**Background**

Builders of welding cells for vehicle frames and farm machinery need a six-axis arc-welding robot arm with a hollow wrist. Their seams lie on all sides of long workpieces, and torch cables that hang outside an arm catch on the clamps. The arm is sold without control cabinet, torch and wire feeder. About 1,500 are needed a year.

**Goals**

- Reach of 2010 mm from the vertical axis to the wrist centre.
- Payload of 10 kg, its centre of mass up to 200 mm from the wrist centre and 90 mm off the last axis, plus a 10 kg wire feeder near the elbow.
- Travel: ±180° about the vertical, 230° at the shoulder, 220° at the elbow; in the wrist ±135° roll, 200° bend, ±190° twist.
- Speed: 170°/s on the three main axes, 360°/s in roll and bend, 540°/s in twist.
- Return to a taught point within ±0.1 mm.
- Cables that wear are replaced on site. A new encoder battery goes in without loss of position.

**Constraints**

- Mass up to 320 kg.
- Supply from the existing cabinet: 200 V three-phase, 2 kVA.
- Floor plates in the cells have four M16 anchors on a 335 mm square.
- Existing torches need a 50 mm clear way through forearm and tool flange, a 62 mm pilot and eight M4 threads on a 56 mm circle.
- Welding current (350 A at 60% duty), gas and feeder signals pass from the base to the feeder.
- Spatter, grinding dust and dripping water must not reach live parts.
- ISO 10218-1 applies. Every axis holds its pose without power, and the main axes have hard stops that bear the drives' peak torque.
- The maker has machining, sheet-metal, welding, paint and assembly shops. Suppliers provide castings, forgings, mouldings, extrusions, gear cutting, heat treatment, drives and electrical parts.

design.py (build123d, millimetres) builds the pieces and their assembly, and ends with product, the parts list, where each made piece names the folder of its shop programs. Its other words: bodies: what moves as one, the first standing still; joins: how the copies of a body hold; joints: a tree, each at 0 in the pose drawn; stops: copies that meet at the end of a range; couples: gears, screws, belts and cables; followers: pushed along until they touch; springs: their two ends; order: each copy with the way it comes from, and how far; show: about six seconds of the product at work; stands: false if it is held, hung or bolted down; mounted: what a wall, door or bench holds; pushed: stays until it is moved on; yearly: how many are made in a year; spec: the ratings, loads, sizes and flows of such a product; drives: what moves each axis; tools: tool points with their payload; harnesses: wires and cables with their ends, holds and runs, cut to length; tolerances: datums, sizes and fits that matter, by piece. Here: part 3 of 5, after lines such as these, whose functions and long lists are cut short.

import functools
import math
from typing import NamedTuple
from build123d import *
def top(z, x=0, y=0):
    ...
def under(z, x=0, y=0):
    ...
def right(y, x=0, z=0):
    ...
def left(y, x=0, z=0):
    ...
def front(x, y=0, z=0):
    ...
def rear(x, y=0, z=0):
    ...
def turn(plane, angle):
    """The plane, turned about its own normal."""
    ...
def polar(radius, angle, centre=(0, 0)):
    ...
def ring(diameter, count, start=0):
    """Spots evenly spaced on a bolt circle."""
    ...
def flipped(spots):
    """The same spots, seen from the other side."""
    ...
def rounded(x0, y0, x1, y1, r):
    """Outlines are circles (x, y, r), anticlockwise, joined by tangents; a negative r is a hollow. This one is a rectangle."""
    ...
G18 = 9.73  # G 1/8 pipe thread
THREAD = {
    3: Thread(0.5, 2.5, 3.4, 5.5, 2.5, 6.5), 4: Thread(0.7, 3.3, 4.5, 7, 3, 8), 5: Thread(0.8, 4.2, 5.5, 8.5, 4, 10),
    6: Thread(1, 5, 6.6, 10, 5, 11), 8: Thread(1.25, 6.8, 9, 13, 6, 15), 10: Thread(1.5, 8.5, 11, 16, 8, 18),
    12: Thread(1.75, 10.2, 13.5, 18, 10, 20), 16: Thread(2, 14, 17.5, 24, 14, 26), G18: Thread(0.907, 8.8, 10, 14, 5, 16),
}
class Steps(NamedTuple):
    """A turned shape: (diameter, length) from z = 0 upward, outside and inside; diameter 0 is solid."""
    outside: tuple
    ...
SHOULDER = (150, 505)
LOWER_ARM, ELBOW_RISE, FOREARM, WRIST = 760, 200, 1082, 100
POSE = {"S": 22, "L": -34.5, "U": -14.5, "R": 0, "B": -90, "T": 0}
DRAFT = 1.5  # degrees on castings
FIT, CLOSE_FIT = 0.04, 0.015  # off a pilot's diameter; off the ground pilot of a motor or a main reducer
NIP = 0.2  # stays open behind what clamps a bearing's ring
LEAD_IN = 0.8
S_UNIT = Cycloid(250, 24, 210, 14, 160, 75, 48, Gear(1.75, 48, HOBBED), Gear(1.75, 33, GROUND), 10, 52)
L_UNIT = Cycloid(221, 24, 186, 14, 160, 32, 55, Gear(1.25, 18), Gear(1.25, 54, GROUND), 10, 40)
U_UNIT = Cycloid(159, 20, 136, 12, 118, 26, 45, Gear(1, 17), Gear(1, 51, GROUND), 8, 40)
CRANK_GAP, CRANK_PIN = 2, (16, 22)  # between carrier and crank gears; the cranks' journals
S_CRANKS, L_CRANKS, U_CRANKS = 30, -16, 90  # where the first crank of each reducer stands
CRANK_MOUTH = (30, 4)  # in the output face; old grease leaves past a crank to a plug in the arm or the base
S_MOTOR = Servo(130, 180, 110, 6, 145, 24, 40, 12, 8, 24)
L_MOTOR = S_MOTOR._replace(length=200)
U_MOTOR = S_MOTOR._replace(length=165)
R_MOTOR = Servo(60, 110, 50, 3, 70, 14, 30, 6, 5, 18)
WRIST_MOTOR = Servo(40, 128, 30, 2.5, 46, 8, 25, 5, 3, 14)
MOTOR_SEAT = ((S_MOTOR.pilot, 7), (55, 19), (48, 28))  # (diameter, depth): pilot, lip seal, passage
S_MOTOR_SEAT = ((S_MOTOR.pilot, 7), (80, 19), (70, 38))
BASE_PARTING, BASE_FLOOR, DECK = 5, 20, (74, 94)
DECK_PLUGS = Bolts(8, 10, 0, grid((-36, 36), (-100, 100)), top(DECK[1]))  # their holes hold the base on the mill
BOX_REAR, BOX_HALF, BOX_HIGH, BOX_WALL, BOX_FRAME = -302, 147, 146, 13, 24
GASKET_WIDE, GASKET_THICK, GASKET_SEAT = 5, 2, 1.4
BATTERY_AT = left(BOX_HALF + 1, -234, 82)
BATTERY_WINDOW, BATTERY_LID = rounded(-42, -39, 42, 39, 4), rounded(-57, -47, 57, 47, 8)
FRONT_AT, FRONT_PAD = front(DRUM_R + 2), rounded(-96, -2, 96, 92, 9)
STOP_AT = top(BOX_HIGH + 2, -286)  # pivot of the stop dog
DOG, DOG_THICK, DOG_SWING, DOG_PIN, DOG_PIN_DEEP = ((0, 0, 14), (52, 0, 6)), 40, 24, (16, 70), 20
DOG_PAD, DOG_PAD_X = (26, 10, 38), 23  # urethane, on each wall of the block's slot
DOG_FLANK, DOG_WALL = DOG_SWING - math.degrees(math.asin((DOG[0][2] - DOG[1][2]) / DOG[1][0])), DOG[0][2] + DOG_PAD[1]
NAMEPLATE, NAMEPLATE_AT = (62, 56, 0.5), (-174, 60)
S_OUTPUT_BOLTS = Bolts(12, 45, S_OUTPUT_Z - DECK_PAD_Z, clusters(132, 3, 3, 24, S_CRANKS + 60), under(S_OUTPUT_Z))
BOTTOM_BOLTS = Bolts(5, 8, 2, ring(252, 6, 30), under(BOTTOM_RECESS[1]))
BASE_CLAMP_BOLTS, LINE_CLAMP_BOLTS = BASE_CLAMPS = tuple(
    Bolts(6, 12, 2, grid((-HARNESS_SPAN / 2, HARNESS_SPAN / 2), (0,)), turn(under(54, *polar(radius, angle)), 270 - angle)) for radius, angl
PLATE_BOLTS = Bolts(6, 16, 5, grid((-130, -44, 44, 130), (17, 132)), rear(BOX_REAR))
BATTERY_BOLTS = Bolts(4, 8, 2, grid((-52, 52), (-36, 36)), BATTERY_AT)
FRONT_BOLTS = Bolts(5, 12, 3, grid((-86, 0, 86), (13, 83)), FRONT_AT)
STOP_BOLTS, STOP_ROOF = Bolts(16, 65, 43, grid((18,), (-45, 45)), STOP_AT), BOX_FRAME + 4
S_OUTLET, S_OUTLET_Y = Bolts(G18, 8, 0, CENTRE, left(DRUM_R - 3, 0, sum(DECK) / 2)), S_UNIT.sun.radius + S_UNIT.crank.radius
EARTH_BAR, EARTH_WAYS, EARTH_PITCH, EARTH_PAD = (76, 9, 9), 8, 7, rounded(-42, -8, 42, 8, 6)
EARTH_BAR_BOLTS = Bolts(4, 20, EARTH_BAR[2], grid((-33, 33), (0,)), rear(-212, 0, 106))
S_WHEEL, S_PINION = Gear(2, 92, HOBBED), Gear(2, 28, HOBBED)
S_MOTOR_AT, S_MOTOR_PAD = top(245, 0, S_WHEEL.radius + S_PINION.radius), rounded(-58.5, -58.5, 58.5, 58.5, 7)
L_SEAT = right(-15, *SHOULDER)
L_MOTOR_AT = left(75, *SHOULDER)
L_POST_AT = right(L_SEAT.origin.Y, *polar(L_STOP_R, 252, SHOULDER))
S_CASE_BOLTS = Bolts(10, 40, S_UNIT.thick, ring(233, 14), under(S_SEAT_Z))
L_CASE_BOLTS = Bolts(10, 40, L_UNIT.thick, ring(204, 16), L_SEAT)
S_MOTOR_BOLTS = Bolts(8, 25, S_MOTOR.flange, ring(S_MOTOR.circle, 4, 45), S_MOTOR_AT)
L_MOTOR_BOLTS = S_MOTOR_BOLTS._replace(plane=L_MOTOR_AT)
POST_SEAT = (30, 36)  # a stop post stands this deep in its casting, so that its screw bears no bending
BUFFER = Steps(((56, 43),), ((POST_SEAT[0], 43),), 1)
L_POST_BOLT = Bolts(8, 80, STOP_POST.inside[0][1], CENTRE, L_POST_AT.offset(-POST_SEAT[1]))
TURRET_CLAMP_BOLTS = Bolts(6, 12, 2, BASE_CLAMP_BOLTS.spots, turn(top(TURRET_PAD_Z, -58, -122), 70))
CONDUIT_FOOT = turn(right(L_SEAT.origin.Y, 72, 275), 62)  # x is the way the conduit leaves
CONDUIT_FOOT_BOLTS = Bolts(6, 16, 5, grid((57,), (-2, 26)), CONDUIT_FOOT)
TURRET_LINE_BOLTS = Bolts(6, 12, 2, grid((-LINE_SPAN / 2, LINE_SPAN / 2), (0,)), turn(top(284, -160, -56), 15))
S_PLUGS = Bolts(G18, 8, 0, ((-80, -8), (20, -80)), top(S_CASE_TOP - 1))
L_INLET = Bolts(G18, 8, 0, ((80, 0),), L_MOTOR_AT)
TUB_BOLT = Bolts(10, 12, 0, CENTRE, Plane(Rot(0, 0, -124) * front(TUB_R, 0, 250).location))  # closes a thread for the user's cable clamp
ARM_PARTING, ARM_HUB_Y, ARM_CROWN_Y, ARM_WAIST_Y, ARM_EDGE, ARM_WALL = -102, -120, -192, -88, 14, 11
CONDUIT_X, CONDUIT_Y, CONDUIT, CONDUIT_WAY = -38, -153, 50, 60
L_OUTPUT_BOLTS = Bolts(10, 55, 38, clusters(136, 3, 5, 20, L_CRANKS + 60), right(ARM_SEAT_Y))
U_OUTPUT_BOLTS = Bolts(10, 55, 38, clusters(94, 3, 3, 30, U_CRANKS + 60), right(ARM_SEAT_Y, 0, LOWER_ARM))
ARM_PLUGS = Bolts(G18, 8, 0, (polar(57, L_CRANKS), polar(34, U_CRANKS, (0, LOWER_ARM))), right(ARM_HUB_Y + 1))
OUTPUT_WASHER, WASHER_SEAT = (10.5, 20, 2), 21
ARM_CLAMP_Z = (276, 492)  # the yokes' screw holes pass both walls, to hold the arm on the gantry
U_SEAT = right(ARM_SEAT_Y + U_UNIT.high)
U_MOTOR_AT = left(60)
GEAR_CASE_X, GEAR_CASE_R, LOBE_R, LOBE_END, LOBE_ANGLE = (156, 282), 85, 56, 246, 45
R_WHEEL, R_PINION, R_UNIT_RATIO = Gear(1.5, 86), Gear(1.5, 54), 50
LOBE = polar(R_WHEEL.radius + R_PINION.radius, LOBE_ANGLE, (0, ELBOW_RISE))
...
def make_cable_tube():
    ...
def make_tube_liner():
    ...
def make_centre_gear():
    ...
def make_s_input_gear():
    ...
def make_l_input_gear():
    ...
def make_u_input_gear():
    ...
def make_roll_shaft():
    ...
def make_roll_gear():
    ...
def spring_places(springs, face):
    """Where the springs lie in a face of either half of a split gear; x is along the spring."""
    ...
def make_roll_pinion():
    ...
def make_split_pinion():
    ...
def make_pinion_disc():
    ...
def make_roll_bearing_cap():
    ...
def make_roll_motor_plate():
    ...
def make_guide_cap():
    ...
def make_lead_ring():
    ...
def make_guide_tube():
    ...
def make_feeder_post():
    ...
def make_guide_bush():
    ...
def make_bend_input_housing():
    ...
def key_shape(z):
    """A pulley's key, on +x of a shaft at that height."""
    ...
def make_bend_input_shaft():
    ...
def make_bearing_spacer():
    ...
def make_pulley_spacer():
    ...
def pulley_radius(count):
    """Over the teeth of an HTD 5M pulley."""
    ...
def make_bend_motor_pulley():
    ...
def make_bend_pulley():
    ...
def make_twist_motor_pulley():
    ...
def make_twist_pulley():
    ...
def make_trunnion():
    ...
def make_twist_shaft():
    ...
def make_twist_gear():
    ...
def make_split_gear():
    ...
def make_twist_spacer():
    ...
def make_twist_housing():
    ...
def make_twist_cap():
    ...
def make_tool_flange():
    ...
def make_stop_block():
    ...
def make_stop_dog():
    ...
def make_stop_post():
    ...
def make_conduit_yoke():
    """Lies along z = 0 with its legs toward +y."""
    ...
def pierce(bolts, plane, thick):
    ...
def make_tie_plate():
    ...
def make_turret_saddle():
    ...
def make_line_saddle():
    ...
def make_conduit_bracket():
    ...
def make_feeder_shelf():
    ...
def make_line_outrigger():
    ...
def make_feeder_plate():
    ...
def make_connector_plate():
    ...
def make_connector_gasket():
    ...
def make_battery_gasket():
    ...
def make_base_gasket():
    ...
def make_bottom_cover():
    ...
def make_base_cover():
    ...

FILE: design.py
def make_battery_cover():
    thick = BATTERY_BOLTS.grip
    with BuildPart() as cover:
        prism(Plane.XY, BATTERY_LID, thick)
        pierce(BATTERY_BOLTS, Plane.XY, thick)
        bore(top(thick, BOARD_AT[0], -BOARD_AT[1]), STANDOFF_HOLE, thick, flipped(BOARD_BOLTS.spots + PACK_BOLTS.spots))
    return cover.part


def make_wrist_motor_plate():
    with BuildPart() as plate:
        with BuildSketch():
            add(outline(MOTOR_PLATE))
            Circle(WRIST_MOTOR.pilot / 2 + 0.1, mode=Mode.SUBTRACT)
            with Locations(*B_PLATE_BOLTS.spots):
                SlotCenterToCenter(BELT_TAKE_UP, THREAD[B_PLATE_BOLTS.size].clear, mode=Mode.SUBTRACT)
        extrude(amount=MOTOR_PLATE_THICK)
        tap(WRIST_MOTOR_BOLTS, through=MOTOR_PLATE_THICK)
    return plate.part


def make_nameplate():
    with BuildPart() as plate:
        with BuildSketch():
            RectangleRounded(*NAMEPLATE[:2], 3)
        extrude(amount=NAMEPLATE[2])
    return plate.part


def make_battery_board():
    with BuildPart() as board:
        with BuildSketch():
            Rectangle(*BOARD[:2])
            with Locations(*BOARD_BOLTS.spots):
                Circle(1.6, mode=Mode.SUBTRACT)
        extrude(amount=BOARD[2])
    return board.part


# ---------------------------------------------------------------- bought parts

def hex_socket(z, key, depth):
    with BuildSketch(top(z)) as socket:
        RegularPolygon(key / 2, 6, major_radius=False)
    extrude(socket.sketch, -depth, mode=Mode.SUBTRACT)


@functools.cache
def cap_screw(size, length):
    thread, point = THREAD[size], min(0.12 * size, 0.6)
    with BuildPart() as screw:
        add(spun([(0, -length), (size / 2 - point, -length), (size / 2, point - length), (size / 2, 0), (thread.head / 2, 0),
                  (thread.head / 2, 0.9 * size), (0.45 * thread.head, size), (0, size)]))
        hex_socket(size, thread.key, 0.55 * size)
    return screw.part


@functools.cache
def set_screw(size, length):
    with BuildPart() as screw:
        add(spun([(0, -length), (0.38 * size, -length), (size / 2, 0.12 * size - length), (size / 2, 0), (0, 0)]))
        hex_socket(0, size / 2, 0.39 * length)
    return screw.part


@functools.cache
def grease_plug():
    with BuildPart() as plug:
        add(spun([(0, -8), (G18 / 2 - 0.6, -8), (G18 / 2, -7.4), (G18 / 2, 0), (7, 0), (7, 3), (0, 3)]))
        hex_socket(3, THREAD[G18].key, 5)
    return plug.part


@functools.cache
def dowel(diameter, length):
    return plain(Steps(((diameter, length),), (), 0.4))


def parting_diameter(sizes):
    return sizes[0] + 0.32 * (sizes[1] - sizes[0])


@functools.cache
def race(sizes, outer):
    """One ring of a bearing; the rolling elements count as part of the outer one."""
    inside, outside, wide = sizes
    middle = parting_diameter(sizes)
    return plain(Steps(((outside, wide),), ((middle + 0.1, wide),), 0.2) if outer else Steps(((middle, wide),), ((inside, wide),), 0.1))


@functools.cache
def lip_seal(sizes):
    shaft, outside, wide = sizes[0] / 2, sizes[1] / 2, sizes[2]
    with BuildPart() as seal:
        add(spun([(shaft + 1, 0), (outside, 0), (outside, wide), (outside - 1.2, wide), (outside - 1.2, 1.5), (shaft + 2, 1.5),
                  (shaft + 1.4, wide - 1), (shaft - 0.2, wide - 1), (shaft - 0.2, wide - 2)]))
    return seal.part


@functools.cache
def o_ring(pilot):
    with BuildPart() as cord:
        Torus(pilot / 2 - O_GROOVE[0] + O_RING / 2, O_RING / 2)
    return cord.part


def o_groove(pilot, z):
    deep, wide = O_GROOVE
    add(spun([(pilot / 2 - deep, z - wide / 2), (pilot / 2, z - wide / 2), (pilot / 2, z + wide / 2), (pilot / 2 - deep, z + wide / 2)]), mode=Mode.SUBTRACT)


def reducer_case(unit, bolts):
    rest = unit.high - unit.thick - 9
    with BuildPart() as case:
        lathe(Steps(((unit.pilot - CLOSE_FIT, unit.sunk), (unit.flange, unit.thick), (unit.pilot - 2, rest)), ((unit.carrier + 0.1, unit.sunk + unit.thick + rest),)))
        o_groove(unit.pilot, unit.sunk / 2)
        clear(bolts, top(unit.sunk))
    return case.part


def reducer_carrier(unit, bolts):
    long = unit.sunk + unit.high
    hollow = ((parting_diameter(CENTRE_BEARING) + 0.1, 11), (CABLE_TUBE_D + 1, long - 11)) if unit is S_UNIT else ((unit.bore, long),)
    with BuildPart() as carrier:
        lathe(Steps(((unit.carrier - CLOSE_FIT, long),), hollow))
        bore(under(0), CRANK_PIN[0] + 0.1, CRANK_PIN[1] - CRANK_GAP, flipped(crank_spots(unit)))
        passage = (CRANK_PIN[0] - 4, long)
        seat(top(long), (passage,) if unit is S_UNIT else (CRANK_MOUTH, passage), crank_spots(unit))
        tap(bolts, top(long))
    return carrier.part


def crank_angles(unit):
    return [{S_UNIT: S_CRANKS, L_UNIT: L_CRANKS, U_UNIT: U_CRANKS}[unit] + 120 * k for k in range(3)]


def crank_spots(unit):
    return [polar(unit.sun.radius + unit.crank.radius, angle) for angle in crank_angles(unit)]


@functools.cache
def crank_gear(unit):
    with BuildPart() as crank:
        extrude(teeth(unit.crank), unit.face, dir=(0, 0, 1))
        prism(top(unit.face), disc(CRANK_PIN[0]), CRANK_PIN[1])
    return crank.part


def meshed(driver, follower, bearing, turned=0):
    """How far a gear is turned to mesh with a driver (itself turned so far) from which it lies at that bearing."""
    return bearing + 180 + 180 / follower.teeth + (bearing - turned) * driver.teeth / follower.teeth


def servo_sockets(motor):
    """Mouth and way out of the power and of the encoder socket."""
    if motor is WRIST_MOTOR:
        return [((-27, 6, 32), (0, 0, 1)), ((-27, 6, 102), (0, 0, -1))]
    return [((motor.square / 2 + 20, 0, 0.55 * motor.length), (1, 0, 0)), ((0.38 * motor.square + 16, 0, 0.9 * motor.length), (1, 0, 0))]


@functools.cache
def servo_case(motor):
    half, body = motor.square / 2, 0.8 * motor.length
    size = {130: 8, 60: 5, 40: 4}[motor.square]
    with BuildPart() as case:
        prism(Plane.XY, rounded(-half, -half, half, half, 0.2 * half), motor.flange)
        with BuildSketch(top(motor.flange)):
            RectangleRounded(motor.square - 1, motor.square - 1, 0.2 * half)
            with GridLocations(motor.square, motor.square, 2, 2):
                relief = motor.square - motor.circle / math.sqrt(2) + THREAD[size].head + 3
                RectangleRounded(relief, relief, THREAD[size].head / 2 + 1.5, mode=Mode.SUBTRACT)
        extrude(amount=body - motor.flange)
        add(slab(top(body), disc(0.78 * motor.square), motor.length - body, 0.08 * half))
        prism(Plane.XY, disc(motor.pilot - CLOSE_FIT), -motor.pilot_high)
        bore(top(motor.flange), THREAD[size].clear, motor.flange, ring(motor.circle, 4, 45))
        if motor is WRIST_MOTOR:
            prism(top(16), rounded(-33, 1, -18, 11, 1), 16)
            prism(top(102), rounded(-32, 3, -10, 9, 1), 10)
        else:
            for ((x, y, z), _), diameter in zip(servo_sockets(motor), (23 if size == 8 else 17, 12)):
                prism(front(x, y, z), disc(diameter), -14)
                prism(front(x - 14, y, z), rounded(*(diameter * k for k in (-0.65, -0.65, 0.65, 0.65)), 2), -8)
        if size == 8:
            o_groove(motor.pilot, -motor.pilot_high / 2)
        bore(top(0.15 * motor.length), motor.shaft + 0.1, motor.length)
        bore(top(0.6 * motor.length), 0.6 * motor.square + 1, 0.45 * motor.length)
    return case.part


@functools.cache
def servo_rotor(motor):
    with BuildPart() as rotor:
        prism(top(-motor.shaft_long), disc(motor.shaft - 0.01), motor.shaft_long + 0.2 * motor.length)
        prism(top(0.15 * motor.length + 0.1), disc(0.6 * motor.square), 0.45 * motor.length - 0.2)
        with Locations((0, 0, 5 - motor.shaft_long)):
            Box(motor.shaft / 2 + 0.375 * motor.key, motor.key - 0.02, motor.key_long, align=(Align.MIN, Align.CENTER, Align.MIN))
        if motor is not WRIST_MOTOR:
            tap(R_WAVE_BOLT if motor is R_MOTOR else S_INPUT_BOLT)
    return rotor.part


def roll_reducer_case():
    with BuildPart() as case:
        lathe(R_UNIT_CASE)
        clear(R_UNIT_BOLTS, top(R_UNIT_CASE.z(1)))
    return case.part


def roll_reducer_output():
    with BuildPart() as output:
        lathe(R_UNIT_OUTPUT)
        tap(R_PINION_BOLTS)
    return output.part


def roll_wave_generator():
    with BuildPart() as wave:
        lathe(R_UNIT_WAVE)
        Box(R_MOTOR.shaft / 2 + 2.3, R_MOTOR.key, R_UNIT_WAVE.inside[0][1], align=(Align.MIN, Align.CENTER, Align.MIN), mode=Mode.SUBTRACT)
    return wave.part


def bend_reducer_case():
    with BuildPart() as case:
        lathe(B_UNIT_CASE)
        clear(B_CASE_BOLTS, top(B_UNIT_CASE.z(1)))
    return case.part


def bend_reducer_output():
    with BuildPart() as output:
        lathe(B_UNIT_OUTPUT)
        tap(B_OUTPUT_BOLTS, top(B_UNIT_OUTPUT.length), through=B_UNIT_OUTPUT.length)
    return output.part


def bend_wave_generator():
    with BuildPart() as wave:
        lathe(B_UNIT_WAVE)
        bore(top(B_UNIT_WAVE.length), 10, BEND_SHAFT.z(1))
        with Locations((BEND_FLAT + 0.01, 0, 0)):
            Box(2, 8, B_UNIT_WAVE.length - 1, align=(Align.MIN, Align.CENTER, Align.MIN))
        tap(DRAW_BOLT, through=DRAW_BOLT.plane.origin.Z)
    return wave.part


def bevel_teeth(gear, mate):
    """Straight bevel teeth on their root cone, apex at the origin, a tooth on +x."""
    cone, reach = math.atan2(gear.teeth, mate.teeth), math.hypot(gear.radius, mate.radius)
    small, m = 1 - BEVEL_FACE / reach, gear.module

    def point(up, across=0, share=1):
        return Vector(gear.radius + up * math.cos(cone), across, mate.radius - up * math.sin(cone)) * share

    root = point(-1.2 * m)
    add(spun([(0, root.Z * small), (root.X * small, root.Z * small), (root.X, root.Z), (root.X - 0.4, root.Z + 1.5), (0, root.Z + 1.5)]))
    back, pressure = gear.radius / math.cos(cone), math.radians(20)  # the flanks are involutes on the back cone

    def involute(up):
        at = math.acos(min(back * math.cos(pressure) / (back + up), 1))
        half = (math.pi * m / 2 - gear.backlash) / (2 * back) + math.tan(pressure) - pressure - math.tan(at) + at
        return (back + up) * math.cos(half) - back, (back + up) * math.sin(half)

    flank = [involute(k * m) for k in (-1.4, -0.5, 0, 0.5, 1)]
    tooth = Solid.make_loft([Wire.make_polygon([point(up, side * across, share) for side in (1, -1) for up, across in flank[::side]])
                             for share in (small + 0.005, 0.995)], True)
    with PolarLocations(0, gear.teeth):
        add(tooth)


def bevel_pinion():
    shoulder = BEVEL_SEAT_Y - SHIM - SIDE_Y
    with BuildPart() as pinion:
        bevel_teeth(BEVEL_PINION, BEVEL_WHEEL)
        prism(top(shoulder), disc(INPUT_COLLAR), -1.5)
        prism(top(shoulder), disc(INPUT_SHAFT), BEVEL_END_Y - SIDE_Y - shoulder)
        add(key_shape(KEY_Y - SIDE_Y), mode=Mode.SUBTRACT)
        tap(TWIST_PULLEY_BOLT)
    return pinion.part


def bevel_wheel():
    x0, x1 = BEVEL_HUB_X
    with BuildPart() as wheel:
        bevel_teeth(BEVEL_WHEEL, BEVEL_PINION)
        prism(top(x0), disc(16), x1 - x0)
        bore(top(x1), 8, x1 - x0)
        with Locations((SIDE_FLAT + 0.01, 0, x0)):
            Box(2, 6, 10.5, align=(Align.MIN, Align.CENTER, Align.MIN))
    return wheel.part


def flat_ring(inside, outside, thick):
    """A washer or a shim."""
    return plain(Steps(((outside, thick),), ((inside, thick),), 0))


@functools.cache
def gear_spring(springs):
    """As fitted, along z from its middle, with ground ends."""
    with BuildPart() as spring:
        with BuildLine():
            coil = Helix(springs.fitted / (springs.coils + 1), springs.fitted, (springs.diameter - springs.wire) / 2, (0, 0, -springs.fitted / 2))
        with BuildSketch(Plane(coil @ 0, z_dir=coil % 0)):
            Circle(springs.wire / 2)
        sweep(path=coil, is_frenet=True)
        Box(2 * springs.diameter, 2 * springs.diameter, springs.fitted, mode=Mode.INTERSECT)
    return spring.part


def wave_washer():
    """Lies on z = 0; its crests are drawn a little into the ring that they press."""
    inside, outside, thick = WAVE_WASHER
    rise = WAVE_FITTED + NIP - thick
    rims = [Edge.make_spline([(*polar(diameter / 2, angle), rise * math.sin(math.radians(WAVES * angle / 2)) ** 2) for angle in range(0, 360, 15)], periodic=True)
            for diameter in (inside, outside)]
    with BuildPart() as washer:
        add(Solid.extrude(Face.make_surface_from_curves(*rims), (0, 0, thick)))
    return washer.part


def belt(counts, motor):
    """In the fork's side view, from z = 0 up."""
    # Its teeth are left out
    wheels = ((motor.origin.X, MOTOR_Z, pulley_radius(counts[0])), (FOREARM, 0, pulley_radius(counts[1])))
    with BuildPart() as band:
        prism(Plane.XY, wheels, BELT_WIDE, -1.6)
        prism(Plane.XY, wheels, BELT_WIDE, -0.02, Mode.SUBTRACT)
    return band.part


def bulkhead(size):
    """A socket or coupling whose collar lies on a plate at z = 0."""
    collar, nose, long = FITTINGS[size]
    with BuildPart() as fitting:
        with Locations((0, 0, -FITTING_THREAD)):
            lathe(Steps(((size, FITTING_THREAD), (collar, 3), (nose, long))))
        bore(top(3 + long), nose - 4, long - 1)
        if size == GAS_HOLE:
            bore(top(long), 5, long + FITTING_THREAD)
    return fitting.part


def lock_nut(size):
    flats = NUT_FLATS[size] / 2
    with BuildPart() as nut:
        with BuildSketch():
            RegularPolygon(flats, 6, major_radius=False)
            Circle(size / 2, mode=Mode.SUBTRACT)
        extrude(amount=size / 2)
        add(spun([(0, 0), (flats, 0), (1.2 * flats, 0.16 * flats), (1.2 * flats, size / 2 - 0.16 * flats), (flats, size / 2), (0, size / 2)]), mode=Mode.INTERSECT)
    return nut.part


def cable_seal(steps, ways):
    """Its slits are left out"""
    with BuildPart() as rubber:
        lathe(steps)
        for diameter, y in ways:
            r = diameter / 2
            sink(top(steps.length, 0, y), [(r + LEAD_IN, 0), (r, -2), (r, 2 - steps.length), (r + LEAD_IN, -steps.length)])
    return rubber.part


def cushion(size, cable, strip):
    """Lies on z = 0 along y; its lips stand up at each side of the saddle."""
    long, r = strip.wide + 2 * CUSHION_LIP, cable / 2
    with BuildPart() as block:
        prism(right(long / 2), rounded(-size / 2 - 2, 0, size / 2 + 2, size + 2, 3), long)
        prism(right(strip.wide / 2), rounded(-size, -2, size, 2 * size, 1), strip.wide, mode=Mode.SUBTRACT)
        prism(right(strip.wide / 2), rounded(-size / 2, 0, size / 2, size + 0.3, 2), strip.wide)
        sink(right(-long / 2, 0, size / 2), [(r + 2.5, 0), (r + 0.7, -2), (r, -CUSHION_LIP), (r, CUSHION_LIP - long), (r + 0.7, 2 - long), (r + 2.5, -long)])
    return block.part


def tube_bush():
    """Its collar lies on the tube's end at z = 0."""
    inside, long, mouth = TUBE_BUSH
    with BuildPart() as bush:
        prism(Plane.XY, disc(CABLE_TUBE.inside[0][0] + 0.1), -long)
        prism(Plane.XY, disc(inside + 2 * mouth + 0.5), mouth + 1)
        bore(top(mouth + 1), inside, long + mouth + 1)
        fillet(bush.edges().group_by(Axis.Z)[-1].sort_by(SortBy.RADIUS)[0], mouth)
    return bush.part


def tube_brush():
    """Its bristles give way wherever the bundles go. They are drawn as flat tufts, cut short where they are pushed aside"""
    root = BRUSH_RING.inside[0][0] / 2 + 0.5
    with BuildPart() as brush:
        with BuildSketch(top((BRUSH_RING.length - BRISTLES) / 2)):
            with PolarLocations(0, BRUSH_TUFTS):
                Polygon((2, 0), *(polar(root, side * 170 / BRUSH_TUFTS) for side in (-1, 1)), align=None)
        extrude(amount=BRISTLES)
        prism(Plane.XY, BRUSH_PARTING, BRUSH_RING.length, mode=Mode.SUBTRACT)
        add(plain(BRUSH_RING))
    return brush.part


def earth_bar():
    ways = [((k - (EARTH_WAYS - 1) / 2) * EARTH_PITCH, 0) for k in range(EARTH_WAYS)]
    with BuildPart() as bar:
        Box(*EARTH_BAR, align=(Align.CENTER, Align.CENTER, Align.MIN))
        for way in ways:
            prism(top(EARTH_BAR[2]), disc(5.5, *way), 3)
        bore(left(EARTH_BAR[1] / 2, 0, EARTH_BAR[2] / 2), 4.5, EARTH_BAR[1], ways)
        clear(EARTH_BAR_BOLTS, Plane.XY)
    return bar.part


def socket_housing():
    """Heavy-duty bulkhead housing with its locking lever."""
    with BuildPart() as housing:
        prism(Plane.XY, SOCKET_FLANGE, SOCKET_BOLTS.grip)
        prism(Plane.XY, SOCKET_CUT, 26, -2.5)
        prism(top(12), rounded(-6, -46, 28, 46, 5), 8)
        prism(Plane.XY, SOCKET_CUT, 26, 0.5, Mode.SUBTRACT)
        prism(top(12), SOCKET_CUT, 3, -1, Mode.SUBTRACT)
        clear(SOCKET_BOLTS._replace(spots=SOCKET_HOLES), Plane.XY, sunk=22)
    return housing.part


def socket_insert():
    with BuildPart() as insert:
        prism(top(-10), SOCKET_CUT, 30, 0.5)
        prism(top(12), SOCKET_CUT, 3, -1)
        bore(top(20), 3, 8, SOCKET_PINS)
        prism(top(20, *SOCKET_EARTH), rounded(-5, -1, 5, 1, 0.5), 4)
    return insert.part


def battery_pack():
    with BuildPart() as pack:
        Box(*BATTERY, align=(Align.CENTER, Align.CENTER, Align.MIN))
        fillet(pack.edges(), 3)
        ears = top(STANDOFF - BATTERY_BOLTS.grip)
        prism(ears, rounded(-35, -5, 35, 5, 4), PACK_BOLTS.grip)
        clear(PACK_BOLTS, top(ears.origin.Z, 0, BOARD_AT[1] - BATTERY_Y))
    return pack.part


# ---------------------------------------------------------------- where things stand

def at(frame, plane):
    return frame * plane.location


def spot_in(frame, x=0, y=0, z=0):
    return [round(v, 4) for v in (frame * Pos(x, y, z)).position]


def way_in(frame, x, y, z):
    return [round(v, 8) for v in ((frame * Pos(x, y, z)).position - frame.position).normalized()]


FLOOR = Location()
TURRET = Rot(0, 0, POSE["S"])
LOWER = TURRET * Pos(SHOULDER[0], 0, SHOULDER[1]) * Rot(0, POSE["L"], 0)
ELBOW = LOWER * Pos(0, 0, LOWER_ARM) * Rot(0, -POSE["U"], 0)
ROLL = ELBOW * Pos(0, 0, ELBOW_RISE)
FORE = ROLL * Rot(POSE["R"], 0, 0)
PIVOT = FORE * Pos(FOREARM, 0, 0)
HAND = PIVOT * Rot(0, -POSE["B"], 0)
TOOL = HAND * Rot(POSE["T"], 0, 0)

S_CASE, S_CARRIER = at(TURRET, S_CASE_BOLTS.plane), at(FLOOR, S_CASE_BOLTS.plane)
L_CASE, L_CARRIER = at(TURRET, L_SEAT), at(LOWER, L_OUTPUT_BOLTS.plane.offset(-L_UNIT.high))
U_CASE, U_CARRIER = at(ELBOW, U_SEAT), at(LOWER, U_OUTPUT_BOLTS.plane.offset(-U_UNIT.high))
R_PLATE = at(ELBOW, R_DRIVE.offset(-ROLL_PLATE.z(1)))
R_CASE = at(R_PLATE, R_UNIT_BOLTS.plane.offset(-R_UNIT_CASE.z(1)))
R_SPUR = at(ELBOW, turn(front(ROLL_PINION_X, *LOBE), meshed(R_WHEEL, R_PINION, LOBE_ANGLE) + SPLIT_TURN / 2))
R_SPLIT = R_SPUR * Pos(0, 0, ROLL_PINION.z(2)) * Rot(0, 0, -SPLIT_TURN)
R_OUTPUT = R_SPUR * Pos(0, 0, ROLL_PINION.inside[0][1] - R_UNIT_OUTPUT.length)
R_SHAFT = at(FORE, front(ROLL_SHAFT_X))
GUIDE = at(ELBOW, R_REAR.offset(-GUIDE_CAP.z(1)))
RING_PLACE = at(ELBOW, R_REAR.offset(GEAR_CASE_X[0] - LEAD_RING_X - LEAD_RING.length))
MOTORS = {
    "S": (S_MOTOR, at(TURRET, S_MOTOR_AT)), "L": (L_MOTOR, at(TURRET, turn(L_MOTOR_AT, 90))),
    "U": (U_MOTOR, at(ELBOW, turn(U_MOTOR_AT, -90))), "R": (R_MOTOR, at(R_PLATE, turn(R_MOTOR_BOLTS.plane, -90))),
    "B": (WRIST_MOTOR, at(FORE, B_MOTOR_AT) * Rot(180, 0, 0)), "T": (WRIST_MOTOR, at(FORE, T_MOTOR_AT) * Rot(180, 0, 0)),
}
DRIVE = {axis: place for axis, (_, place) in MOTORS.items()}
ROTOR = dict(DRIVE, S=DRIVE["S"] * Rot(0, 0, meshed(S_WHEEL, S_PINION, 90, -POSE["S"])),
             L=at(LOWER, left(L_MOTOR_AT.origin.Y)), U=at(LOWER, left(U_MOTOR_AT.origin.Y, 0, LOWER_ARM)))
SIDE_TURN = TWIST_SPLIT_TURN / 2 * T_WHEEL.teeth / T_PINION.teeth  # the springs hold the pinion against the fast half
SIDE = at(HAND, turn(front(0, SIDE_Y), meshed(T_WHEEL, T_PINION, 0) + 8 * 360 / T_PINION.teeth + SIDE_TURN))
BEVEL = at(HAND, turn(left(SIDE_Y), (180 - SIDE_TURN * BEVEL_WHEEL.teeth) / BEVEL_PINION.teeth))
T_SPUR = at(TOOL, front(TWIST_GEAR_X))
R_SPRING_PLACES = [at(R_SPUR, place) for place in spring_places(R_SPRINGS, top(ROLL_PINION.z(2)))]
T_SPRING_PLACES = [at(T_SPUR, place) for place in spring_places(T_SPRINGS, top(TWIST_GEAR.length))]
FLANGE = at(TOOL, front(WRIST - TOOL_FLANGE.length))
PULLEYS = ((B_PULLEYS[0], DRIVE["B"] * Pos(0, 0, PAD_Y - PULLEY_Y - 10)), (B_PULLEYS[1], at(PIVOT, right(-PULLEY_Y))),
           (T_PULLEYS[0], DRIVE["T"] * Pos(0, 0, PAD_Y - PULLEY_Y - 10)), (T_PULLEYS[1], BEVEL * Pos(0, 0, PULLEY_Y - SIDE_Y)))
B_WAVE, B_SHAFT = at(PIVOT, right(B_WAVE_Y)), at(PIVOT, right(BEND_SHAFT_Y))
INPUT_SEATS = [at(PIVOT, right(BEND_HOUSING_Y)), at(HAND, left(BEVEL_SEAT_Y))]
PLATE, FEEDER = at(FLOOR, PLATE_BOLTS.plane), at(ELBOW, U_SEAT)
FEEDER_SOCKETS, GAS_COUPLINGS = ([(PLATE * Pos(*inlet), PLATE_BOLTS.grip), (FEEDER * Pos(*outlet), BRACKET_BOLTS.grip)]
                                 for inlet, outlet in ((USER_IN, USER_OUT), (GAS_IN, GAS_OUT)))
BATTERY_BAY = at(FLOOR, BATTERY_AT) * Rot(180, 0, 0)
BOARD_PLACE = BATTERY_BAY * Pos(*BOARD_AT, STANDOFF - BATTERY_BOLTS.grip)
YOKES = [at(LOWER, right(ARM_CROWN_Y + ARM_WALL, CONDUIT_X, z)) for z in ARM_CLAMP_Z]
TIE_PLACES, SADDLE_PLACE = [at(FLOOR, clamp.plane) for clamp in BASE_CLAMPS], at(TURRET, TURRET_CLAMP_BOLTS.plane)
LINE_SADDLES = [at(TURRET, TURRET_LINE_BOLTS.plane), *(yoke * Pos(0, 0, ARM_WALL) for yoke in YOKES), at(at(ELBOW, OUTRIGGER_AT), OUTRIGGER_LINE_BOLTS.plane)]
HOLDERS = [at(at(TURRET, CONDUIT_FOOT), front(0, 0, CONDUIT_REACH)), at(ELBOW, SNOUT)]
INSERTS = [place * Pos(0, 0, z) for place, z in zip(HOLDERS, (-CONDUIT_HOLDER.z(1), CONDUIT_HOLDER.outside[1][1] - CONDUIT_INSERT.length))]
GROMMET_PLACE = at(ELBOW, GROMMET_AT.offset(-GROMMET.z(1)))
STOP_POSTS = [at(TURRET, L_POST_AT), at(ELBOW, U_POST_AT)]
PORTS = ((TURRET, S_PLUGS), (TURRET, L_INLET), (LOWER, ARM_PLUGS), (ELBOW, U_INLET), (ELBOW, R_PLUGS), (HAND, WRIST_PLUG), (FLOOR, S_OUTLET))
NAMEPLATE_PLACE = Pos(NAMEPLATE_AT[0], -BOX_HALF, BASE_PARTING) * Rot(90 - DRAFT, 0, 0) * Pos(0, NAMEPLATE_AT[1])


def screws(frame, bolts):
    return [at(frame, bolts.plane) * Pos(*spot, bolts.grip) * cap_screw(bolts.size, bolts.length) for spot in bolts.spots]


def washers(frame, bolts):
    washer = flat_ring(*OUTPUT_WASHER)
    return [at(frame, bolts.plane) * Pos(*spot, bolts.grip - OUTPUT_WASHER[2]) * washer for spot in bolts.spots]


def cranks(carrier, unit):
    z = -unit.sunk - CRANK_GAP - unit.face
    return [carrier * Pos(*spot, z) * Rot(0, 0, meshed(unit.sun, unit.crank, angle)) for angle, spot in zip(crank_angles(unit), crank_spots(unit))]


if __name__ == "__main__":
    bearing_spacer, pulley_spacer, motor_plate, post = make_bearing_spacer(), make_pulley_spacer(), make_wrist_motor_plate(), make_feeder_post()
    tie_plate, line_saddle, yoke, holder = make_tie_plate(), make_line_saddle(), make_conduit_yoke(), plain(CONDUIT_HOLDER)
    stop_post, standoff = make_stop_post(), plain(Steps(((STANDOFF_HOLE, STANDOFF),), ((3, STANDOFF),), 0))
    bend_seats, bevel_seats = ([place, place * Pos(0, 0, BEARING_STEP)] for place in INPUT_SEATS)
    shaft_ends = [*(place * Pos(0, 0, PULLEY_LONG) for _, place in PULLEYS[1::2]), at(SIDE, under(BEVEL_HUB_X[0]))]
    assembly = Compound(children=[
        # Base
        FLOOR * make_base(),  # Base-1
        NAMEPLATE_PLACE * make_nameplate(),  # Nameplate-1
        Pos(0, 0, CABLE_TUBE_Z) * make_cable_tube(),  # Cable tube-1

        *[at(FLOOR, mouth) * tube_bush() for mouth in (under(CABLE_TUBE_Z), top(CABLE_TUBE_Z + CABLE_TUBE.length))],  # Tube bush
        Pos(0, 0, LINER_Z) * make_tube_liner(),  # Tube liner-1
        Pos(0, 0, LINER_Z + LINER_LONG) * tube_brush(),  # Tube brush-1
        *[at(FLOOR, DECK_PLUGS.plane) * Pos(*spot) * set_screw(DECK_PLUGS.size, DECK_PLUGS.length) for spot in DECK_PLUGS.spots],  # Deck plug
        at(FLOOR, BOTTOM_BOLTS.plane) * make_bottom_cover(),  # Bottom cover-1
        *screws(FLOOR, BOTTOM_BOLTS),  # Bottom cover screw
        PLATE * Pos(0, 0, -GASKET_SEAT) * make_connector_gasket(),  # Connector gasket-1
        PLATE * make_connector_plate(),  # Connector plate-1
        *screws(FLOOR, PLATE_BOLTS),  # Connector plate screw
        *[PLATE * Pos(*spot, PLATE_BOLTS.grip) * socket_housing() for spot in SOCKET_SPOTS],  # Socket housing
        *[PLATE * Pos(*spot, PLATE_BOLTS.grip) * socket_insert() for spot in SOCKET_SPOTS],  # Socket insert
        *screws(FLOOR, SOCKET_BOLTS),  # Socket screw
        *[place * Pos(0, 0, wall) * bulkhead(USER_HOLE) for place, wall in FEEDER_SOCKETS],  # Feeder socket
        *[at(place, under(0)) * lock_nut(USER_HOLE) for place, _ in FEEDER_SOCKETS],  # Feeder socket nut
        *[place * Pos(0, 0, wall) * bulkhead(GAS_HOLE) for place, wall in GAS_COUPLINGS],  # Gas coupling
        *[at(place, under(0)) * lock_nut(GAS_HOLE) for place, _ in GAS_COUPLINGS],  # Gas coupling nut
        PLATE * Pos(*WELD_IN, PLATE_BOLTS.grip) * bulkhead(WELD_HOLE),  # Welding socket-1
        at(PLATE, under(0, *WELD_IN)) * lock_nut(WELD_HOLE),  # Welding socket nut-1
        at(FLOOR, EARTH_BOLT.plane) * Pos(*EARTH_BOLT.spots[0]) * flat_ring(*EARTH_WASHER),  # Earth washer-1
        *screws(FLOOR, EARTH_BOLT),  # Earth screw
        at(FLOOR, EARTH_BAR_BOLTS.plane) * earth_bar(),  # Earth bar-1
        *screws(FLOOR, EARTH_BAR_BOLTS),  # Earth bar screw
        at(FLOOR, BATTERY_AT.offset(-GASKET_SEAT)) * make_battery_gasket(),  # Battery gasket-1
        at(FLOOR, BATTERY_AT) * make_battery_cover(),  # Battery cover-1
        *screws(FLOOR, BATTERY_BOLTS),  # Battery cover screw
        at(FLOOR, FRONT_AT.offset(-GASKET_SEAT)) * make_base_gasket(),  # Base gasket-1
        at(FLOOR, FRONT_AT) * make_base_cover(),  # Base cover-1
        *screws(FLOOR, FRONT_BOLTS),  # Base cover screw
        *[BOARD_PLACE * Pos(*spot, -STANDOFF) * standoff for spot in BOARD_BOLTS.spots + PACK_BOLTS.spots],  # Standoff
        BOARD_PLACE * make_battery_board(),  # Battery board-1
        *screws(BOARD_PLACE, BOARD_BOLTS),  # Board screw
        BATTERY_BAY * Pos(0, BATTERY_Y) * battery_pack(),  # Battery pack-1
        *screws(BOARD_PLACE, PACK_BOLTS),  # Battery screw
        at(FLOOR, STOP_AT) * make_stop_block(),  # Stop block-1
        at(FLOOR, STOP_AT) * make_stop_dog(),  # Stop dog-1
        at(FLOOR, STOP_AT.offset(-DOG_PIN_DEEP)) * dowel(*DOG_PIN),  # Dog pin-1
        *[at(FLOOR, turn(STOP_AT, side * DOG_FLANK)) * Pos(DOG_PAD_X, side * (DOG_WALL - DOG_PAD[1] / 2), DOG_THICK / 2) * Box(*DOG_PAD) for side in (-1, 1)],  # Dog pad
        *screws(FLOOR, STOP_BOLTS),  # Stop block screw
        # S axis
        S_CASE * Pos(0, 0, -S_UNIT.sunk) * reducer_case(S_UNIT, S_CASE_BOLTS),  # S reducer case-1
        S_CARRIER * Pos(0, 0, -S_UNIT.sunk) * reducer_carrier(S_UNIT, S_OUTPUT_BOLTS),  # S reducer carrier-1
        *[place * crank_gear(S_UNIT) for place in cranks(S_CARRIER, S_UNIT)],  # S crank gear
        Pos(0, 0, CENTRE_GEAR_Z) * race(CENTRE_BEARING, False),  # S reducer centre ring-1
        S_CASE * Pos(0, 0, -S_UNIT.sunk / 2) * o_ring(S_UNIT.pilot),  # S reducer O-ring-1
        *screws(TURRET, S_CASE_BOLTS),  # S case screw
        *screws(FLOOR, S_OUTPUT_BOLTS),  # S output screw
        Pos(0, 0, CENTRE_GEAR_Z) * make_centre_gear(),  # Centre gear-1
        Pos(0, 0, CENTRE_GEAR_Z + CENTRE_GEAR.z(6)) * race(CENTRE_BEARING, False),  # Centre bearing inner-1
        Pos(0, 0, CENTRE_GEAR_Z + CENTRE_GEAR.z(6)) * race(CENTRE_BEARING, True),  # Centre bearing outer-1
        S_CASE * Pos(0, 0, -S_CASE_SEAT[3][1]) * lip_seal(TUBE_SEAL),  # Tube seal-1
        TURRET * make_turret(),  # Turret-1
        *screws(TURRET, TUB_BOLT),  # Tub screw
        DRIVE["S"] * servo_case(S_MOTOR),  # S motor-1
        ROTOR["S"] * servo_rotor(S_MOTOR),  # S rotor-1
        ROTOR["S"] * Pos(0, 0, -INPUT_GAP - S_INPUT.length) * make_s_input_gear(),  # S input gear-1
        *screws(ROTOR["S"], S_INPUT_BOLT),  # S input screw
        at(DRIVE["S"], under(S_INPUT_SEAL[2] - S_MOTOR_SEAT[1][1])) * lip_seal(S_INPUT_SEAL),  # S input seal-1
        *screws(TURRET, S_MOTOR_BOLTS),  # S motor screw
        *[DRIVE[axis] * Pos(0, 0, -S_MOTOR.pilot_high / 2) * o_ring(S_MOTOR.pilot) for axis in "SLU"],  # Motor O-ring
        # L axis
        L_CASE * Pos(0, 0, -L_UNIT.sunk) * reducer_case(L_UNIT, L_CASE_BOLTS),  # L reducer case-1
        L_CARRIER * Pos(0, 0, -L_UNIT.sunk) * reducer_carrier(L_UNIT, L_OUTPUT_BOLTS),  # L reducer carrier-1
        *[place * crank_gear(L_UNIT) for place in cranks(L_CARRIER, L_UNIT)],  # L crank gear
        L_CASE * Pos(0, 0, -L_UNIT.sunk / 2) * o_ring(L_UNIT.pilot),  # L reducer O-ring-1
        *screws(TURRET, L_CASE_BOLTS),  # L case screw
        *screws(LOWER, L_OUTPUT_BOLTS),  # L output screw
        DRIVE["L"] * servo_case(L_MOTOR),  # L motor-1
        ROTOR["L"] * servo_rotor(L_MOTOR),  # L rotor-1
        ROTOR["L"] * Pos(0, 0, -INPUT_GAP - L_INPUT.length) * make_l_input_gear(),  # L input gear-1
        *screws(ROTOR["L"], L_INPUT_BOLT),  # L input screw
        *[at(DRIVE[axis], under(INPUT_SEAL[2] - MOTOR_SEAT[1][1])) * lip_seal(INPUT_SEAL) for axis in "LU"],  # Input seal
        *screws(TURRET, L_MOTOR_BOLTS),  # L motor screw
        *[place * Pos(0, 0, -POST_SEAT[1]) * stop_post for place in STOP_POSTS],  # Stop post
        *[place * plain(BUFFER) for place in STOP_POSTS],  # Stop buffer
        *screws(TURRET, L_POST_BOLT) + screws(ELBOW, U_POST_BOLT),  # Stop post screw
        LOWER * make_lower_arm(),  # Lower arm-1
        *washers(LOWER, L_OUTPUT_BOLTS),  # L output washer
        *washers(LOWER, U_OUTPUT_BOLTS),  # U output washer
        # U axis
        U_CASE * Pos(0, 0, -U_UNIT.sunk) * reducer_case(U_UNIT, U_CASE_BOLTS),  # U reducer case-1
        U_CARRIER * Pos(0, 0, -U_UNIT.sunk) * reducer_carrier(U_UNIT, U_OUTPUT_BOLTS),  # U reducer carrier-1
        *[place * crank_gear(U_UNIT) for place in cranks(U_CARRIER, U_UNIT)],  # U crank gear
        U_CASE * Pos(0, 0, -U_UNIT.sunk / 2) * o_ring(U_UNIT.pilot),  # U reducer O-ring-1
        *screws(ELBOW, U_CASE_BOLTS),  # U case screw
        *screws(LOWER, U_OUTPUT_BOLTS),  # U output screw
        DRIVE["U"] * servo_case(U_MOTOR),  # U motor-1
        ROTOR["U"] * servo_rotor(U_MOTOR),  # U rotor-1
        ROTOR["U"] * Pos(0, 0, -INPUT_GAP - U_INPUT.length) * make_u_input_gear(),  # U input gear-1
        *screws(ROTOR["U"], U_INPUT_BOLT),  # U input screw
        *screws(ELBOW, U_MOTOR_BOLTS),  # U motor screw
        ELBOW * make_elbow_housing(),  # Elbow housing-1
        # R axis
        R_SHAFT * make_roll_shaft(),  # Roll shaft-1
        at(FORE, front(ROLL_GEAR_X)) * make_roll_gear(),  # Roll gear-1
        *screws(R_SHAFT, ROLL_GEAR_BOLTS),  # Roll gear screw
        R_SHAFT * Pos(0, 0, ROLL_SHAFT.z(2)) * race(R_BEARING, False),  # Roll bearing inner-1
        R_SHAFT * Pos(0, 0, ROLL_SHAFT.z(2)) * race(R_BEARING, True),  # Roll bearing outer-1
        at(ELBOW, R_FRONT.offset(NIP - ROLL_CAP.z(1))) * make_roll_bearing_cap(),  # Roll bearing cap-1
        *screws(ELBOW, R_CAP_BOLTS),  # Roll cap screw
        at(ELBOW, R_FRONT.offset(15)) * Rot(180, 0, 0) * lip_seal(ROLL_SEALS[0]),  # Roll front seal-1
        at(ELBOW, R_REAR.offset(ROLL_SEALS[1][2] - R_REAR_SEAT[0][1])) * Rot(180, 0, 0) * lip_seal(ROLL_SEALS[1]),  # Roll rear seal-1
        R_PLATE * make_roll_motor_plate(),  # Roll motor plate-1
        *screws(ELBOW, R_PLATE_BOLTS),  # Roll plate screw
        DRIVE["R"] * servo_case(R_MOTOR),  # R motor-1
        ROTOR["R"] * servo_rotor(R_MOTOR),  # R rotor-1
        *screws(R_PLATE, R_MOTOR_BOLTS),  # R motor screw
        R_CASE * roll_reducer_case(),  # R reducer case-1
        R_OUTPUT * roll_reducer_output(),  # R reducer output-1
        at(ROTOR["R"], under(-R_WAVE_GAP)) * roll_wave_generator(),  # R wave generator-1
        *screws(ROTOR["R"], R_WAVE_BOLT),  # R input screw
        *screws(R_PLATE, R_UNIT_BOLTS),  # R case screw
        R_SPUR * make_roll_pinion(),  # Roll pinion-1
        R_SPLIT * make_split_pinion(),  # Split pinion-1
        *[place * Rot(0, 90, 0) * gear_spring(R_SPRINGS) for place in R_SPRING_PLACES],  # Pinion spring
        R_SPUR * Pos(0, 0, ROLL_PINION.length) * make_pinion_disc(),  # Pinion disc-1
        *screws(R_OUTPUT, R_PINION_BOLTS),  # Roll pinion screw
        GUIDE * make_guide_cap(),  # Guide cap-1
        *screws(ELBOW, GUIDE_BOLTS),  # Guide cap screw
        *screws(GUIDE, GUIDE_TUBE_BOLT),  # Guide tube screw
        at(GUIDE, GUIDE_TUBE_AT) * make_guide_tube(),  # Guide tube-1
        RING_PLACE * make_lead_ring(),  # Lead ring-1
        at(RING_PLACE, LEAD_RING_SET.plane.offset(LEAD_RING_SET.grip)) * set_screw(LEAD_RING_SET.size, LEAD_RING_SET.length),  # Ring set screw-1
        # Forearm
        FORE * make_forearm_neck(),  # Forearm neck-1
        *screws(FORE, NECK_BOLTS),  # Neck screw
        FORE * make_forearm_fork(),  # Forearm fork-1
        *screws(FORE, FORK_BOLTS),  # Fork screw
        *[at(FORE, front(x - 8, *spot)) * dowel(6, 16) for x, spot in zip(NECK_X, (NECK_DOWEL, FORK_DOWEL))],  # Forearm dowel
        at(FORE, front(NECK_X[1] - 2)) * make_guide_bush(),  # Guide bush-1
        at(FORE, rear(FORK_ROOT, 0, LEAD_HOLE[1])) * plain(LEAD_BUSH),  # Lead bush-1
        FORE * make_right_cover(),  # Right cover-1
        FORE * make_left_cover(),  # Left cover-1
        *screws(FORE, RIGHT_COVER_BOLTS),  # Right cover screw
        *screws(FORE, LEFT_COVER_BOLTS),  # Left cover screw
        *[DRIVE[axis] * servo_case(WRIST_MOTOR) for axis in "BT"],  # Wrist motor
        *[ROTOR[axis] * servo_rotor(WRIST_MOTOR) for axis in "BT"],  # Wrist rotor
        *[at(FORE, plane) * motor_plate for plane in (B_MOTOR_AT, T_MOTOR_AT)],  # Wrist motor plate
        *screws(at(FORE, B_MOTOR_AT), WRIST_MOTOR_BOLTS),  # B motor screw
        *screws(at(FORE, T_MOTOR_AT), WRIST_MOTOR_BOLTS),  # T motor screw
        *screws(FORE, B_PLATE_BOLTS),  # B plate screw
        *screws(FORE, T_PLATE_BOLTS),  # T plate screw
        PULLEYS[0][1] * make_bend_motor_pulley(),  # Bend motor pulley-1
        PULLEYS[1][1] * make_bend_pulley(),  # Bend pulley-1
        PULLEYS[2][1] * make_twist_motor_pulley(),  # Twist motor pulley-1
        PULLEYS[3][1] * make_twist_pulley(),  # Twist pulley-1
        *[at(place, PULLEY_SET.plane.offset(PULLEY_SET.grip)) * set_screw(PULLEY_SET.size, PULLEY_SET.length) for _, place in PULLEYS[::2]],  # Pulley set screw
        *[place * Pos(0, 0, KEY_Y - PULLEY_Y) * key_shape(0) for _, place in PULLEYS[1::2]],  # Pulley key
        *[place * plain(END_WASHER) for place in shaft_ends],  # End washer
        at(FORE, right(-BELT_Y)) * belt(B_PULLEYS, B_MOTOR_AT),  # Bend belt-1
        at(FORE, right(BELT_Y + BELT_WIDE)) * belt(T_PULLEYS, T_MOTOR_AT),  # Twist belt-1
        # B axis
        at(HAND, BEND_SEAT.offset(-B_UNIT_CASE.z(1))) * bend_reducer_case(),  # B reducer case-1
        at(FORE, B_OUTPUT_BOLTS.plane.offset(-B_UNIT_OUTPUT.length)) * bend_reducer_output(),  # B reducer output-1
        B_WAVE * bend_wave_generator(),  # B wave generator-1
        *screws(B_WAVE, DRAW_BOLT),  # B input screw
        *screws(HAND, B_CASE_BOLTS),  # B case screw
        *screws(FORE, B_OUTPUT_BOLTS),  # B output screw
        at(PIVOT, right(BEND_HOUSING_Y)) * make_bend_input_housing(),  # Bend input housing-1
        B_SHAFT * make_bend_input_shaft(),  # Bend input shaft-1
        *[place * race(BALL_6900, False) for place in bend_seats],  # Bend input bearing inner
        *[place * race(BALL_6900, True) for place in bend_seats],  # Bend input bearing outer
        *[place * Pos(0, 0, BALL_6900[2]) * bearing_spacer for place in INPUT_SEATS],  # Bearing spacer
        *[place * Pos(0, 0, BEARING_STEP - WAVE_FITTED) * wave_washer() for place in INPUT_SEATS],  # Wave washer
        *[place * Pos(0, 0, BEARING_STEP + BALL_6900[2]) * pulley_spacer for place in INPUT_SEATS],  # Pulley spacer
        HAND * make_wrist_body(),  # Wrist body-1
        *[at(HAND, port.plane.offset(port.grip)) * set_screw(port.size, port.length) for port in (WRIST_VENT, *BEND_PORTS)],  # Wrist vent plug
        at(HAND, left(EAR_Y - TRUNNION.z(1))) * make_trunnion(),  # Trunnion-1
        *screws(HAND, TRUNNION_BOLTS),  # Trunnion screw
        at(HAND, left(EAR_Y)) * race(PIVOT_BEARING, False),  # Pivot bearing inner-1
        at(HAND, left(EAR_Y)) * race(PIVOT_BEARING, True),  # Pivot bearing outer-1
        # T axis
        BEVEL * bevel_pinion(),  # Bevel pinion-1
        INPUT_SEATS[1] * Pos(0, 0, -SHIM) * flat_ring(10, 13.5, SHIM),  # Pinion shim-1
        *screws(BEVEL, TWIST_PULLEY_BOLT),  # T input screw
        *[place * race(BALL_6900, False) for place in bevel_seats],  # Bevel bearing inner
        *[place * race(BALL_6900, True) for place in bevel_seats],  # Bevel bearing outer
        SIDE * bevel_wheel(),  # Bevel wheel-1
        SIDE * Pos(0, 0, BEVEL_HUB_X[1]) * flat_ring(8, 14, SHIM),  # Wheel shim-1
        *screws(SIDE * Pos(0, 0, SIDE_SHAFT_X), BEVEL_BOLT),  # Bevel wheel screw
        SIDE * Pos(0, 0, SIDE_SHAFT_X) * make_twist_shaft(),  # Twist shaft-1
        SIDE * Pos(0, 0, WRIST_RING_X[1] - SIDE_SEAT[1][1]) * flat_ring(NEEDLE[0] + 0.02, *NEEDLE[1:]),  # Shaft rear bearing-1
        SIDE * Pos(0, 0, WRIST_RING_X[1]) * race(BALL_606, False),  # Shaft front bearing inner-1
        SIDE * Pos(0, 0, WRIST_RING_X[1]) * race(BALL_606, True),  # Shaft front bearing outer-1
        T_SPUR * make_twist_gear(),  # Twist gear-1
        T_SPUR * Pos(0, 0, TWIST_GEAR.length) * Rot(0, 0, -TWIST_SPLIT_TURN) * make_split_gear(),  # Split gear-1
        *[place * Rot(0, 90, 0) * gear_spring(T_SPRINGS) for place in T_SPRING_PLACES],  # Gear spring
        T_SPUR * Pos(0, 0, TWIST_GEAR.length - TWIST_SPIGOT) * make_twist_spacer(),  # Twist spacer-1
        *screws(FLANGE, TWIST_GEAR_BOLTS),  # Twist gear screw
        at(HAND, WRIST_FACE) * make_twist_housing(),  # Twist housing-1
        *[at(HAND, WRIST_FACE) * Pos(*spot, -6) * dowel(4, 12) for spot in TWIST_DOWELS],  # Twist dowel
        FLANGE * Pos(0, 0, TOOL_FLANGE.z(1)) * race(TWIST_BEARING, False),  # Twist bearing inner-1
        FLANGE * Pos(0, 0, TOOL_FLANGE.z(1)) * race(TWIST_BEARING, True),  # Twist bearing outer-1
        at(HAND, WRIST_FACE.offset(TWIST_HOUSING.length + NIP - TWIST_CAP.z(1))) * make_twist_cap(),  # Twist cap-1
        *screws(HAND, TWIST_BOLTS),  # Twist cap screw
        at(FLANGE, under(TOOL_FLANGE.z(3) - 1)) * lip_seal(TWIST_SEALS[0]),  # Twist front seal-1
        at(HAND, WRIST_FACE.offset(-WRIST_SEAT[1][1])) * lip_seal(TWIST_SEALS[1]),  # Twist rear seal-1
        FLANGE * make_tool_flange(),  # Tool flange-1
        # Cable ways, feeder bracket, grease ports
        *[place * tie_plate for place in TIE_PLACES],  # Tie plate
        *[place * Pos(0, 12.5, BASE_CLAMP_BOLTS.grip + TIE_PAD[2] / 2) * Box(*TIE_PAD) for place in TIE_PLACES],  # Tie pad
        SADDLE_PLACE * make_turret_saddle(),  # Turret saddle-1
        SADDLE_PLACE * cushion(HARNESS_CUSHION, HARNESS_D, TURRET_SADDLE),  # Harness cushion-1
        *screws(FLOOR, BASE_CLAMP_BOLTS) + screws(FLOOR, LINE_CLAMP_BOLTS),  # Tie plate screw
        *screws(TURRET, TURRET_CLAMP_BOLTS) + screws(TURRET, TURRET_LINE_BOLTS),  # Turret saddle screw
        at(TURRET, turn(CONDUIT_FOOT, 180)) * make_conduit_bracket(),  # Conduit bracket-1
        *screws(TURRET, CONDUIT_FOOT_BOLTS),  # Conduit bracket screw
        *[place * Pos(0, 0, -CONDUIT_HOLDER.z(1)) * holder for place in HOLDERS],  # Conduit holder

        *[place * Pos(0, 0, CABLE_BOX_WALL) * plain(CONDUIT_NUT) for place in HOLDERS],  # Conduit nut
        *[place * plain(CONDUIT_INSERT) for place in INSERTS],  # Conduit insert
        *[at(place, right(YOKE_THICK / 2)) * yoke for place in YOKES],  # Conduit yoke
        *screws(YOKES[0], YOKE_BOLTS) + screws(YOKES[1], YOKE_BOLTS),  # Yoke screw
        *[place * line_saddle for place in LINE_SADDLES],  # Line saddle
        *[place * cushion(LINE_CUSHION, LINE_D, LINE_SADDLE) for place in LINE_SADDLES],  # Line cushion
        ELBOW * make_cable_box(),  # Cable box-1
        *screws(ELBOW, CABLE_BOX_BOLTS),  # Cable box screw
        ELBOW * make_cable_box_lid(),  # Cable box lid-1
        *screws(ELBOW, LID_BOLTS),  # Lid screw
        GROMMET_PLACE * cable_seal(GROMMET, GROMMET_WAYS),  # Grommet-1
        FEEDER * make_feeder_plate(),  # Feeder plate-1
        *screws(ELBOW, BRACKET_BOLTS),  # Feeder plate screw
        at(ELBOW, SHELF_AT) * make_feeder_shelf(),  # Feeder shelf-1
        *screws(ELBOW, SHELF_BOLTS),  # Shelf screw
        *[at(at(ELBOW, SHELF_AT), POST_BOLTS.plane) * Pos(*spot) * post for spot in POST_BOLTS.spots],  # Feeder post
        *screws(at(ELBOW, SHELF_AT), POST_BOLTS),  # Post screw
        at(ELBOW, OUTRIGGER_AT) * make_line_outrigger(),  # Line outrigger-1
        *screws(ELBOW, OUTRIGGER_BOLTS),  # Outrigger screw
        *screws(at(ELBOW, OUTRIGGER_AT), OUTRIGGER_LINE_BOLTS),  # Elbow saddle screw
        *[at(frame, port.plane) * Pos(*spot) * grease_plug() for frame, port in PORTS for spot in port.spots],  # Grease plug
    ])


# ---------------------------------------------------------------- wiring

def end(copy, by, frame, point=(0, 0, 0), out=(0, 0, 1), **more):
    return {"on": copy, "by": by, "at": spot_in(frame, *point), "out": way_in(frame, *out), **more}


def hold(copy, frame, point, along, how="by"):
    """A clamp, a tie, or without a copy a loose breakout."""
    return {**({how: copy} if copy else {}), "at": spot_in(frame, *point), "along": way_in(frame, *along)}


def led(frame, *points):
    return [spot_in(frame, *point) for point in points]


def run(cover, *via):
    return {"via": list(via), "cover": cover}


def motor_ends(axis, copy, plugs, **more):
    motor, place = MOTORS[axis]
    return {f"{axis} {use}": end(copy, plug, place, *socket, **more) for use, plug, socket in zip(("power", "encoder"), plugs, servo_sockets(motor))}


PHASES = (("U", "red"), ("V", "white"), ("W", "blue"), ("PE", "green-yellow"), ("BRAKE+", "orange"), ("BRAKE-", "grey"))
SIGNALS = (("+5V", "red"), ("0V", "black"), ("DATA+", "blue"), ("DATA-", "white"), ("SCREEN", "green"))  # two twisted pairs and the drain wire
ENCODER_PINS = len(SIGNALS) + 2
MOTOR_WIRE = {"S": (16, 9), "L": (14, 11), "U": (18, 6), "R": (22, 1.6), "B": (22, 1.4), "T": (22, 1.4)}  # AWG, rated amps
FEEDER_WIRE = (24,) * 8 + (18,) * 2 + (16,) * 4  # AWG


def power_wires(axis, source, first, target, last=0, earth=None):
    gauge, amps = MOTOR_WIRE[axis]
    return [[net if net == "PE" else f"{axis}_{net}", earth if earth and net == "PE" else f"{source}.{first + k}", f"{target}.{last + k}",
             f"AWG{gauge if k < 5 else 24} {colour} PTFE 600 V", (amps, amps, amps, 0, 0.6, 0.6)[k - 1]]
            for k, (net, colour) in enumerate(PHASES, 1)]


def encoder_cable(axis, source, first, target, last=0):
    return {"kind": "2x2x0.14 screened twisted pair robot cable", "from": source, "to": target,
            "cores": [[f"{axis}_{net}", str(first + k), str(last + k), colour, 0.1 * (net != "SCREEN")] for k, (net, colour) in enumerate(SIGNALS, 1)]}


def battery_wires(axis, source, plus, minus, target, last=0):
    return [[f"BAT_{axis}", f"{source}.{plus}", f"{target}.{last + ENCODER_PINS - 1}", "AWG26 brown PTFE", 0.001],
            ["GND", f"{source}.{minus}", f"{target}.{last + ENCODER_PINS}", "AWG26 black PTFE", 0.001]]


def reaches(axis, use):
    """Where the main harness ends for an axis: its motor, or its pins of the wrist plug."""
    return (f"wrist {use}", (len(PHASES) if use == "power" else ENCODER_PINS) * "BT".index(axis)) if axis in "BT" else (f"{axis} {use}", 0)


# The wires lie loose in the pale sheath. At the ends of L and U they bend on 55 or more, where the gas hose needs 40 and the screened pairs 35.
INTO_PLATE, SLEEVE = (0, 0, -1), f"white sleeve {CONDUIT - 1}"
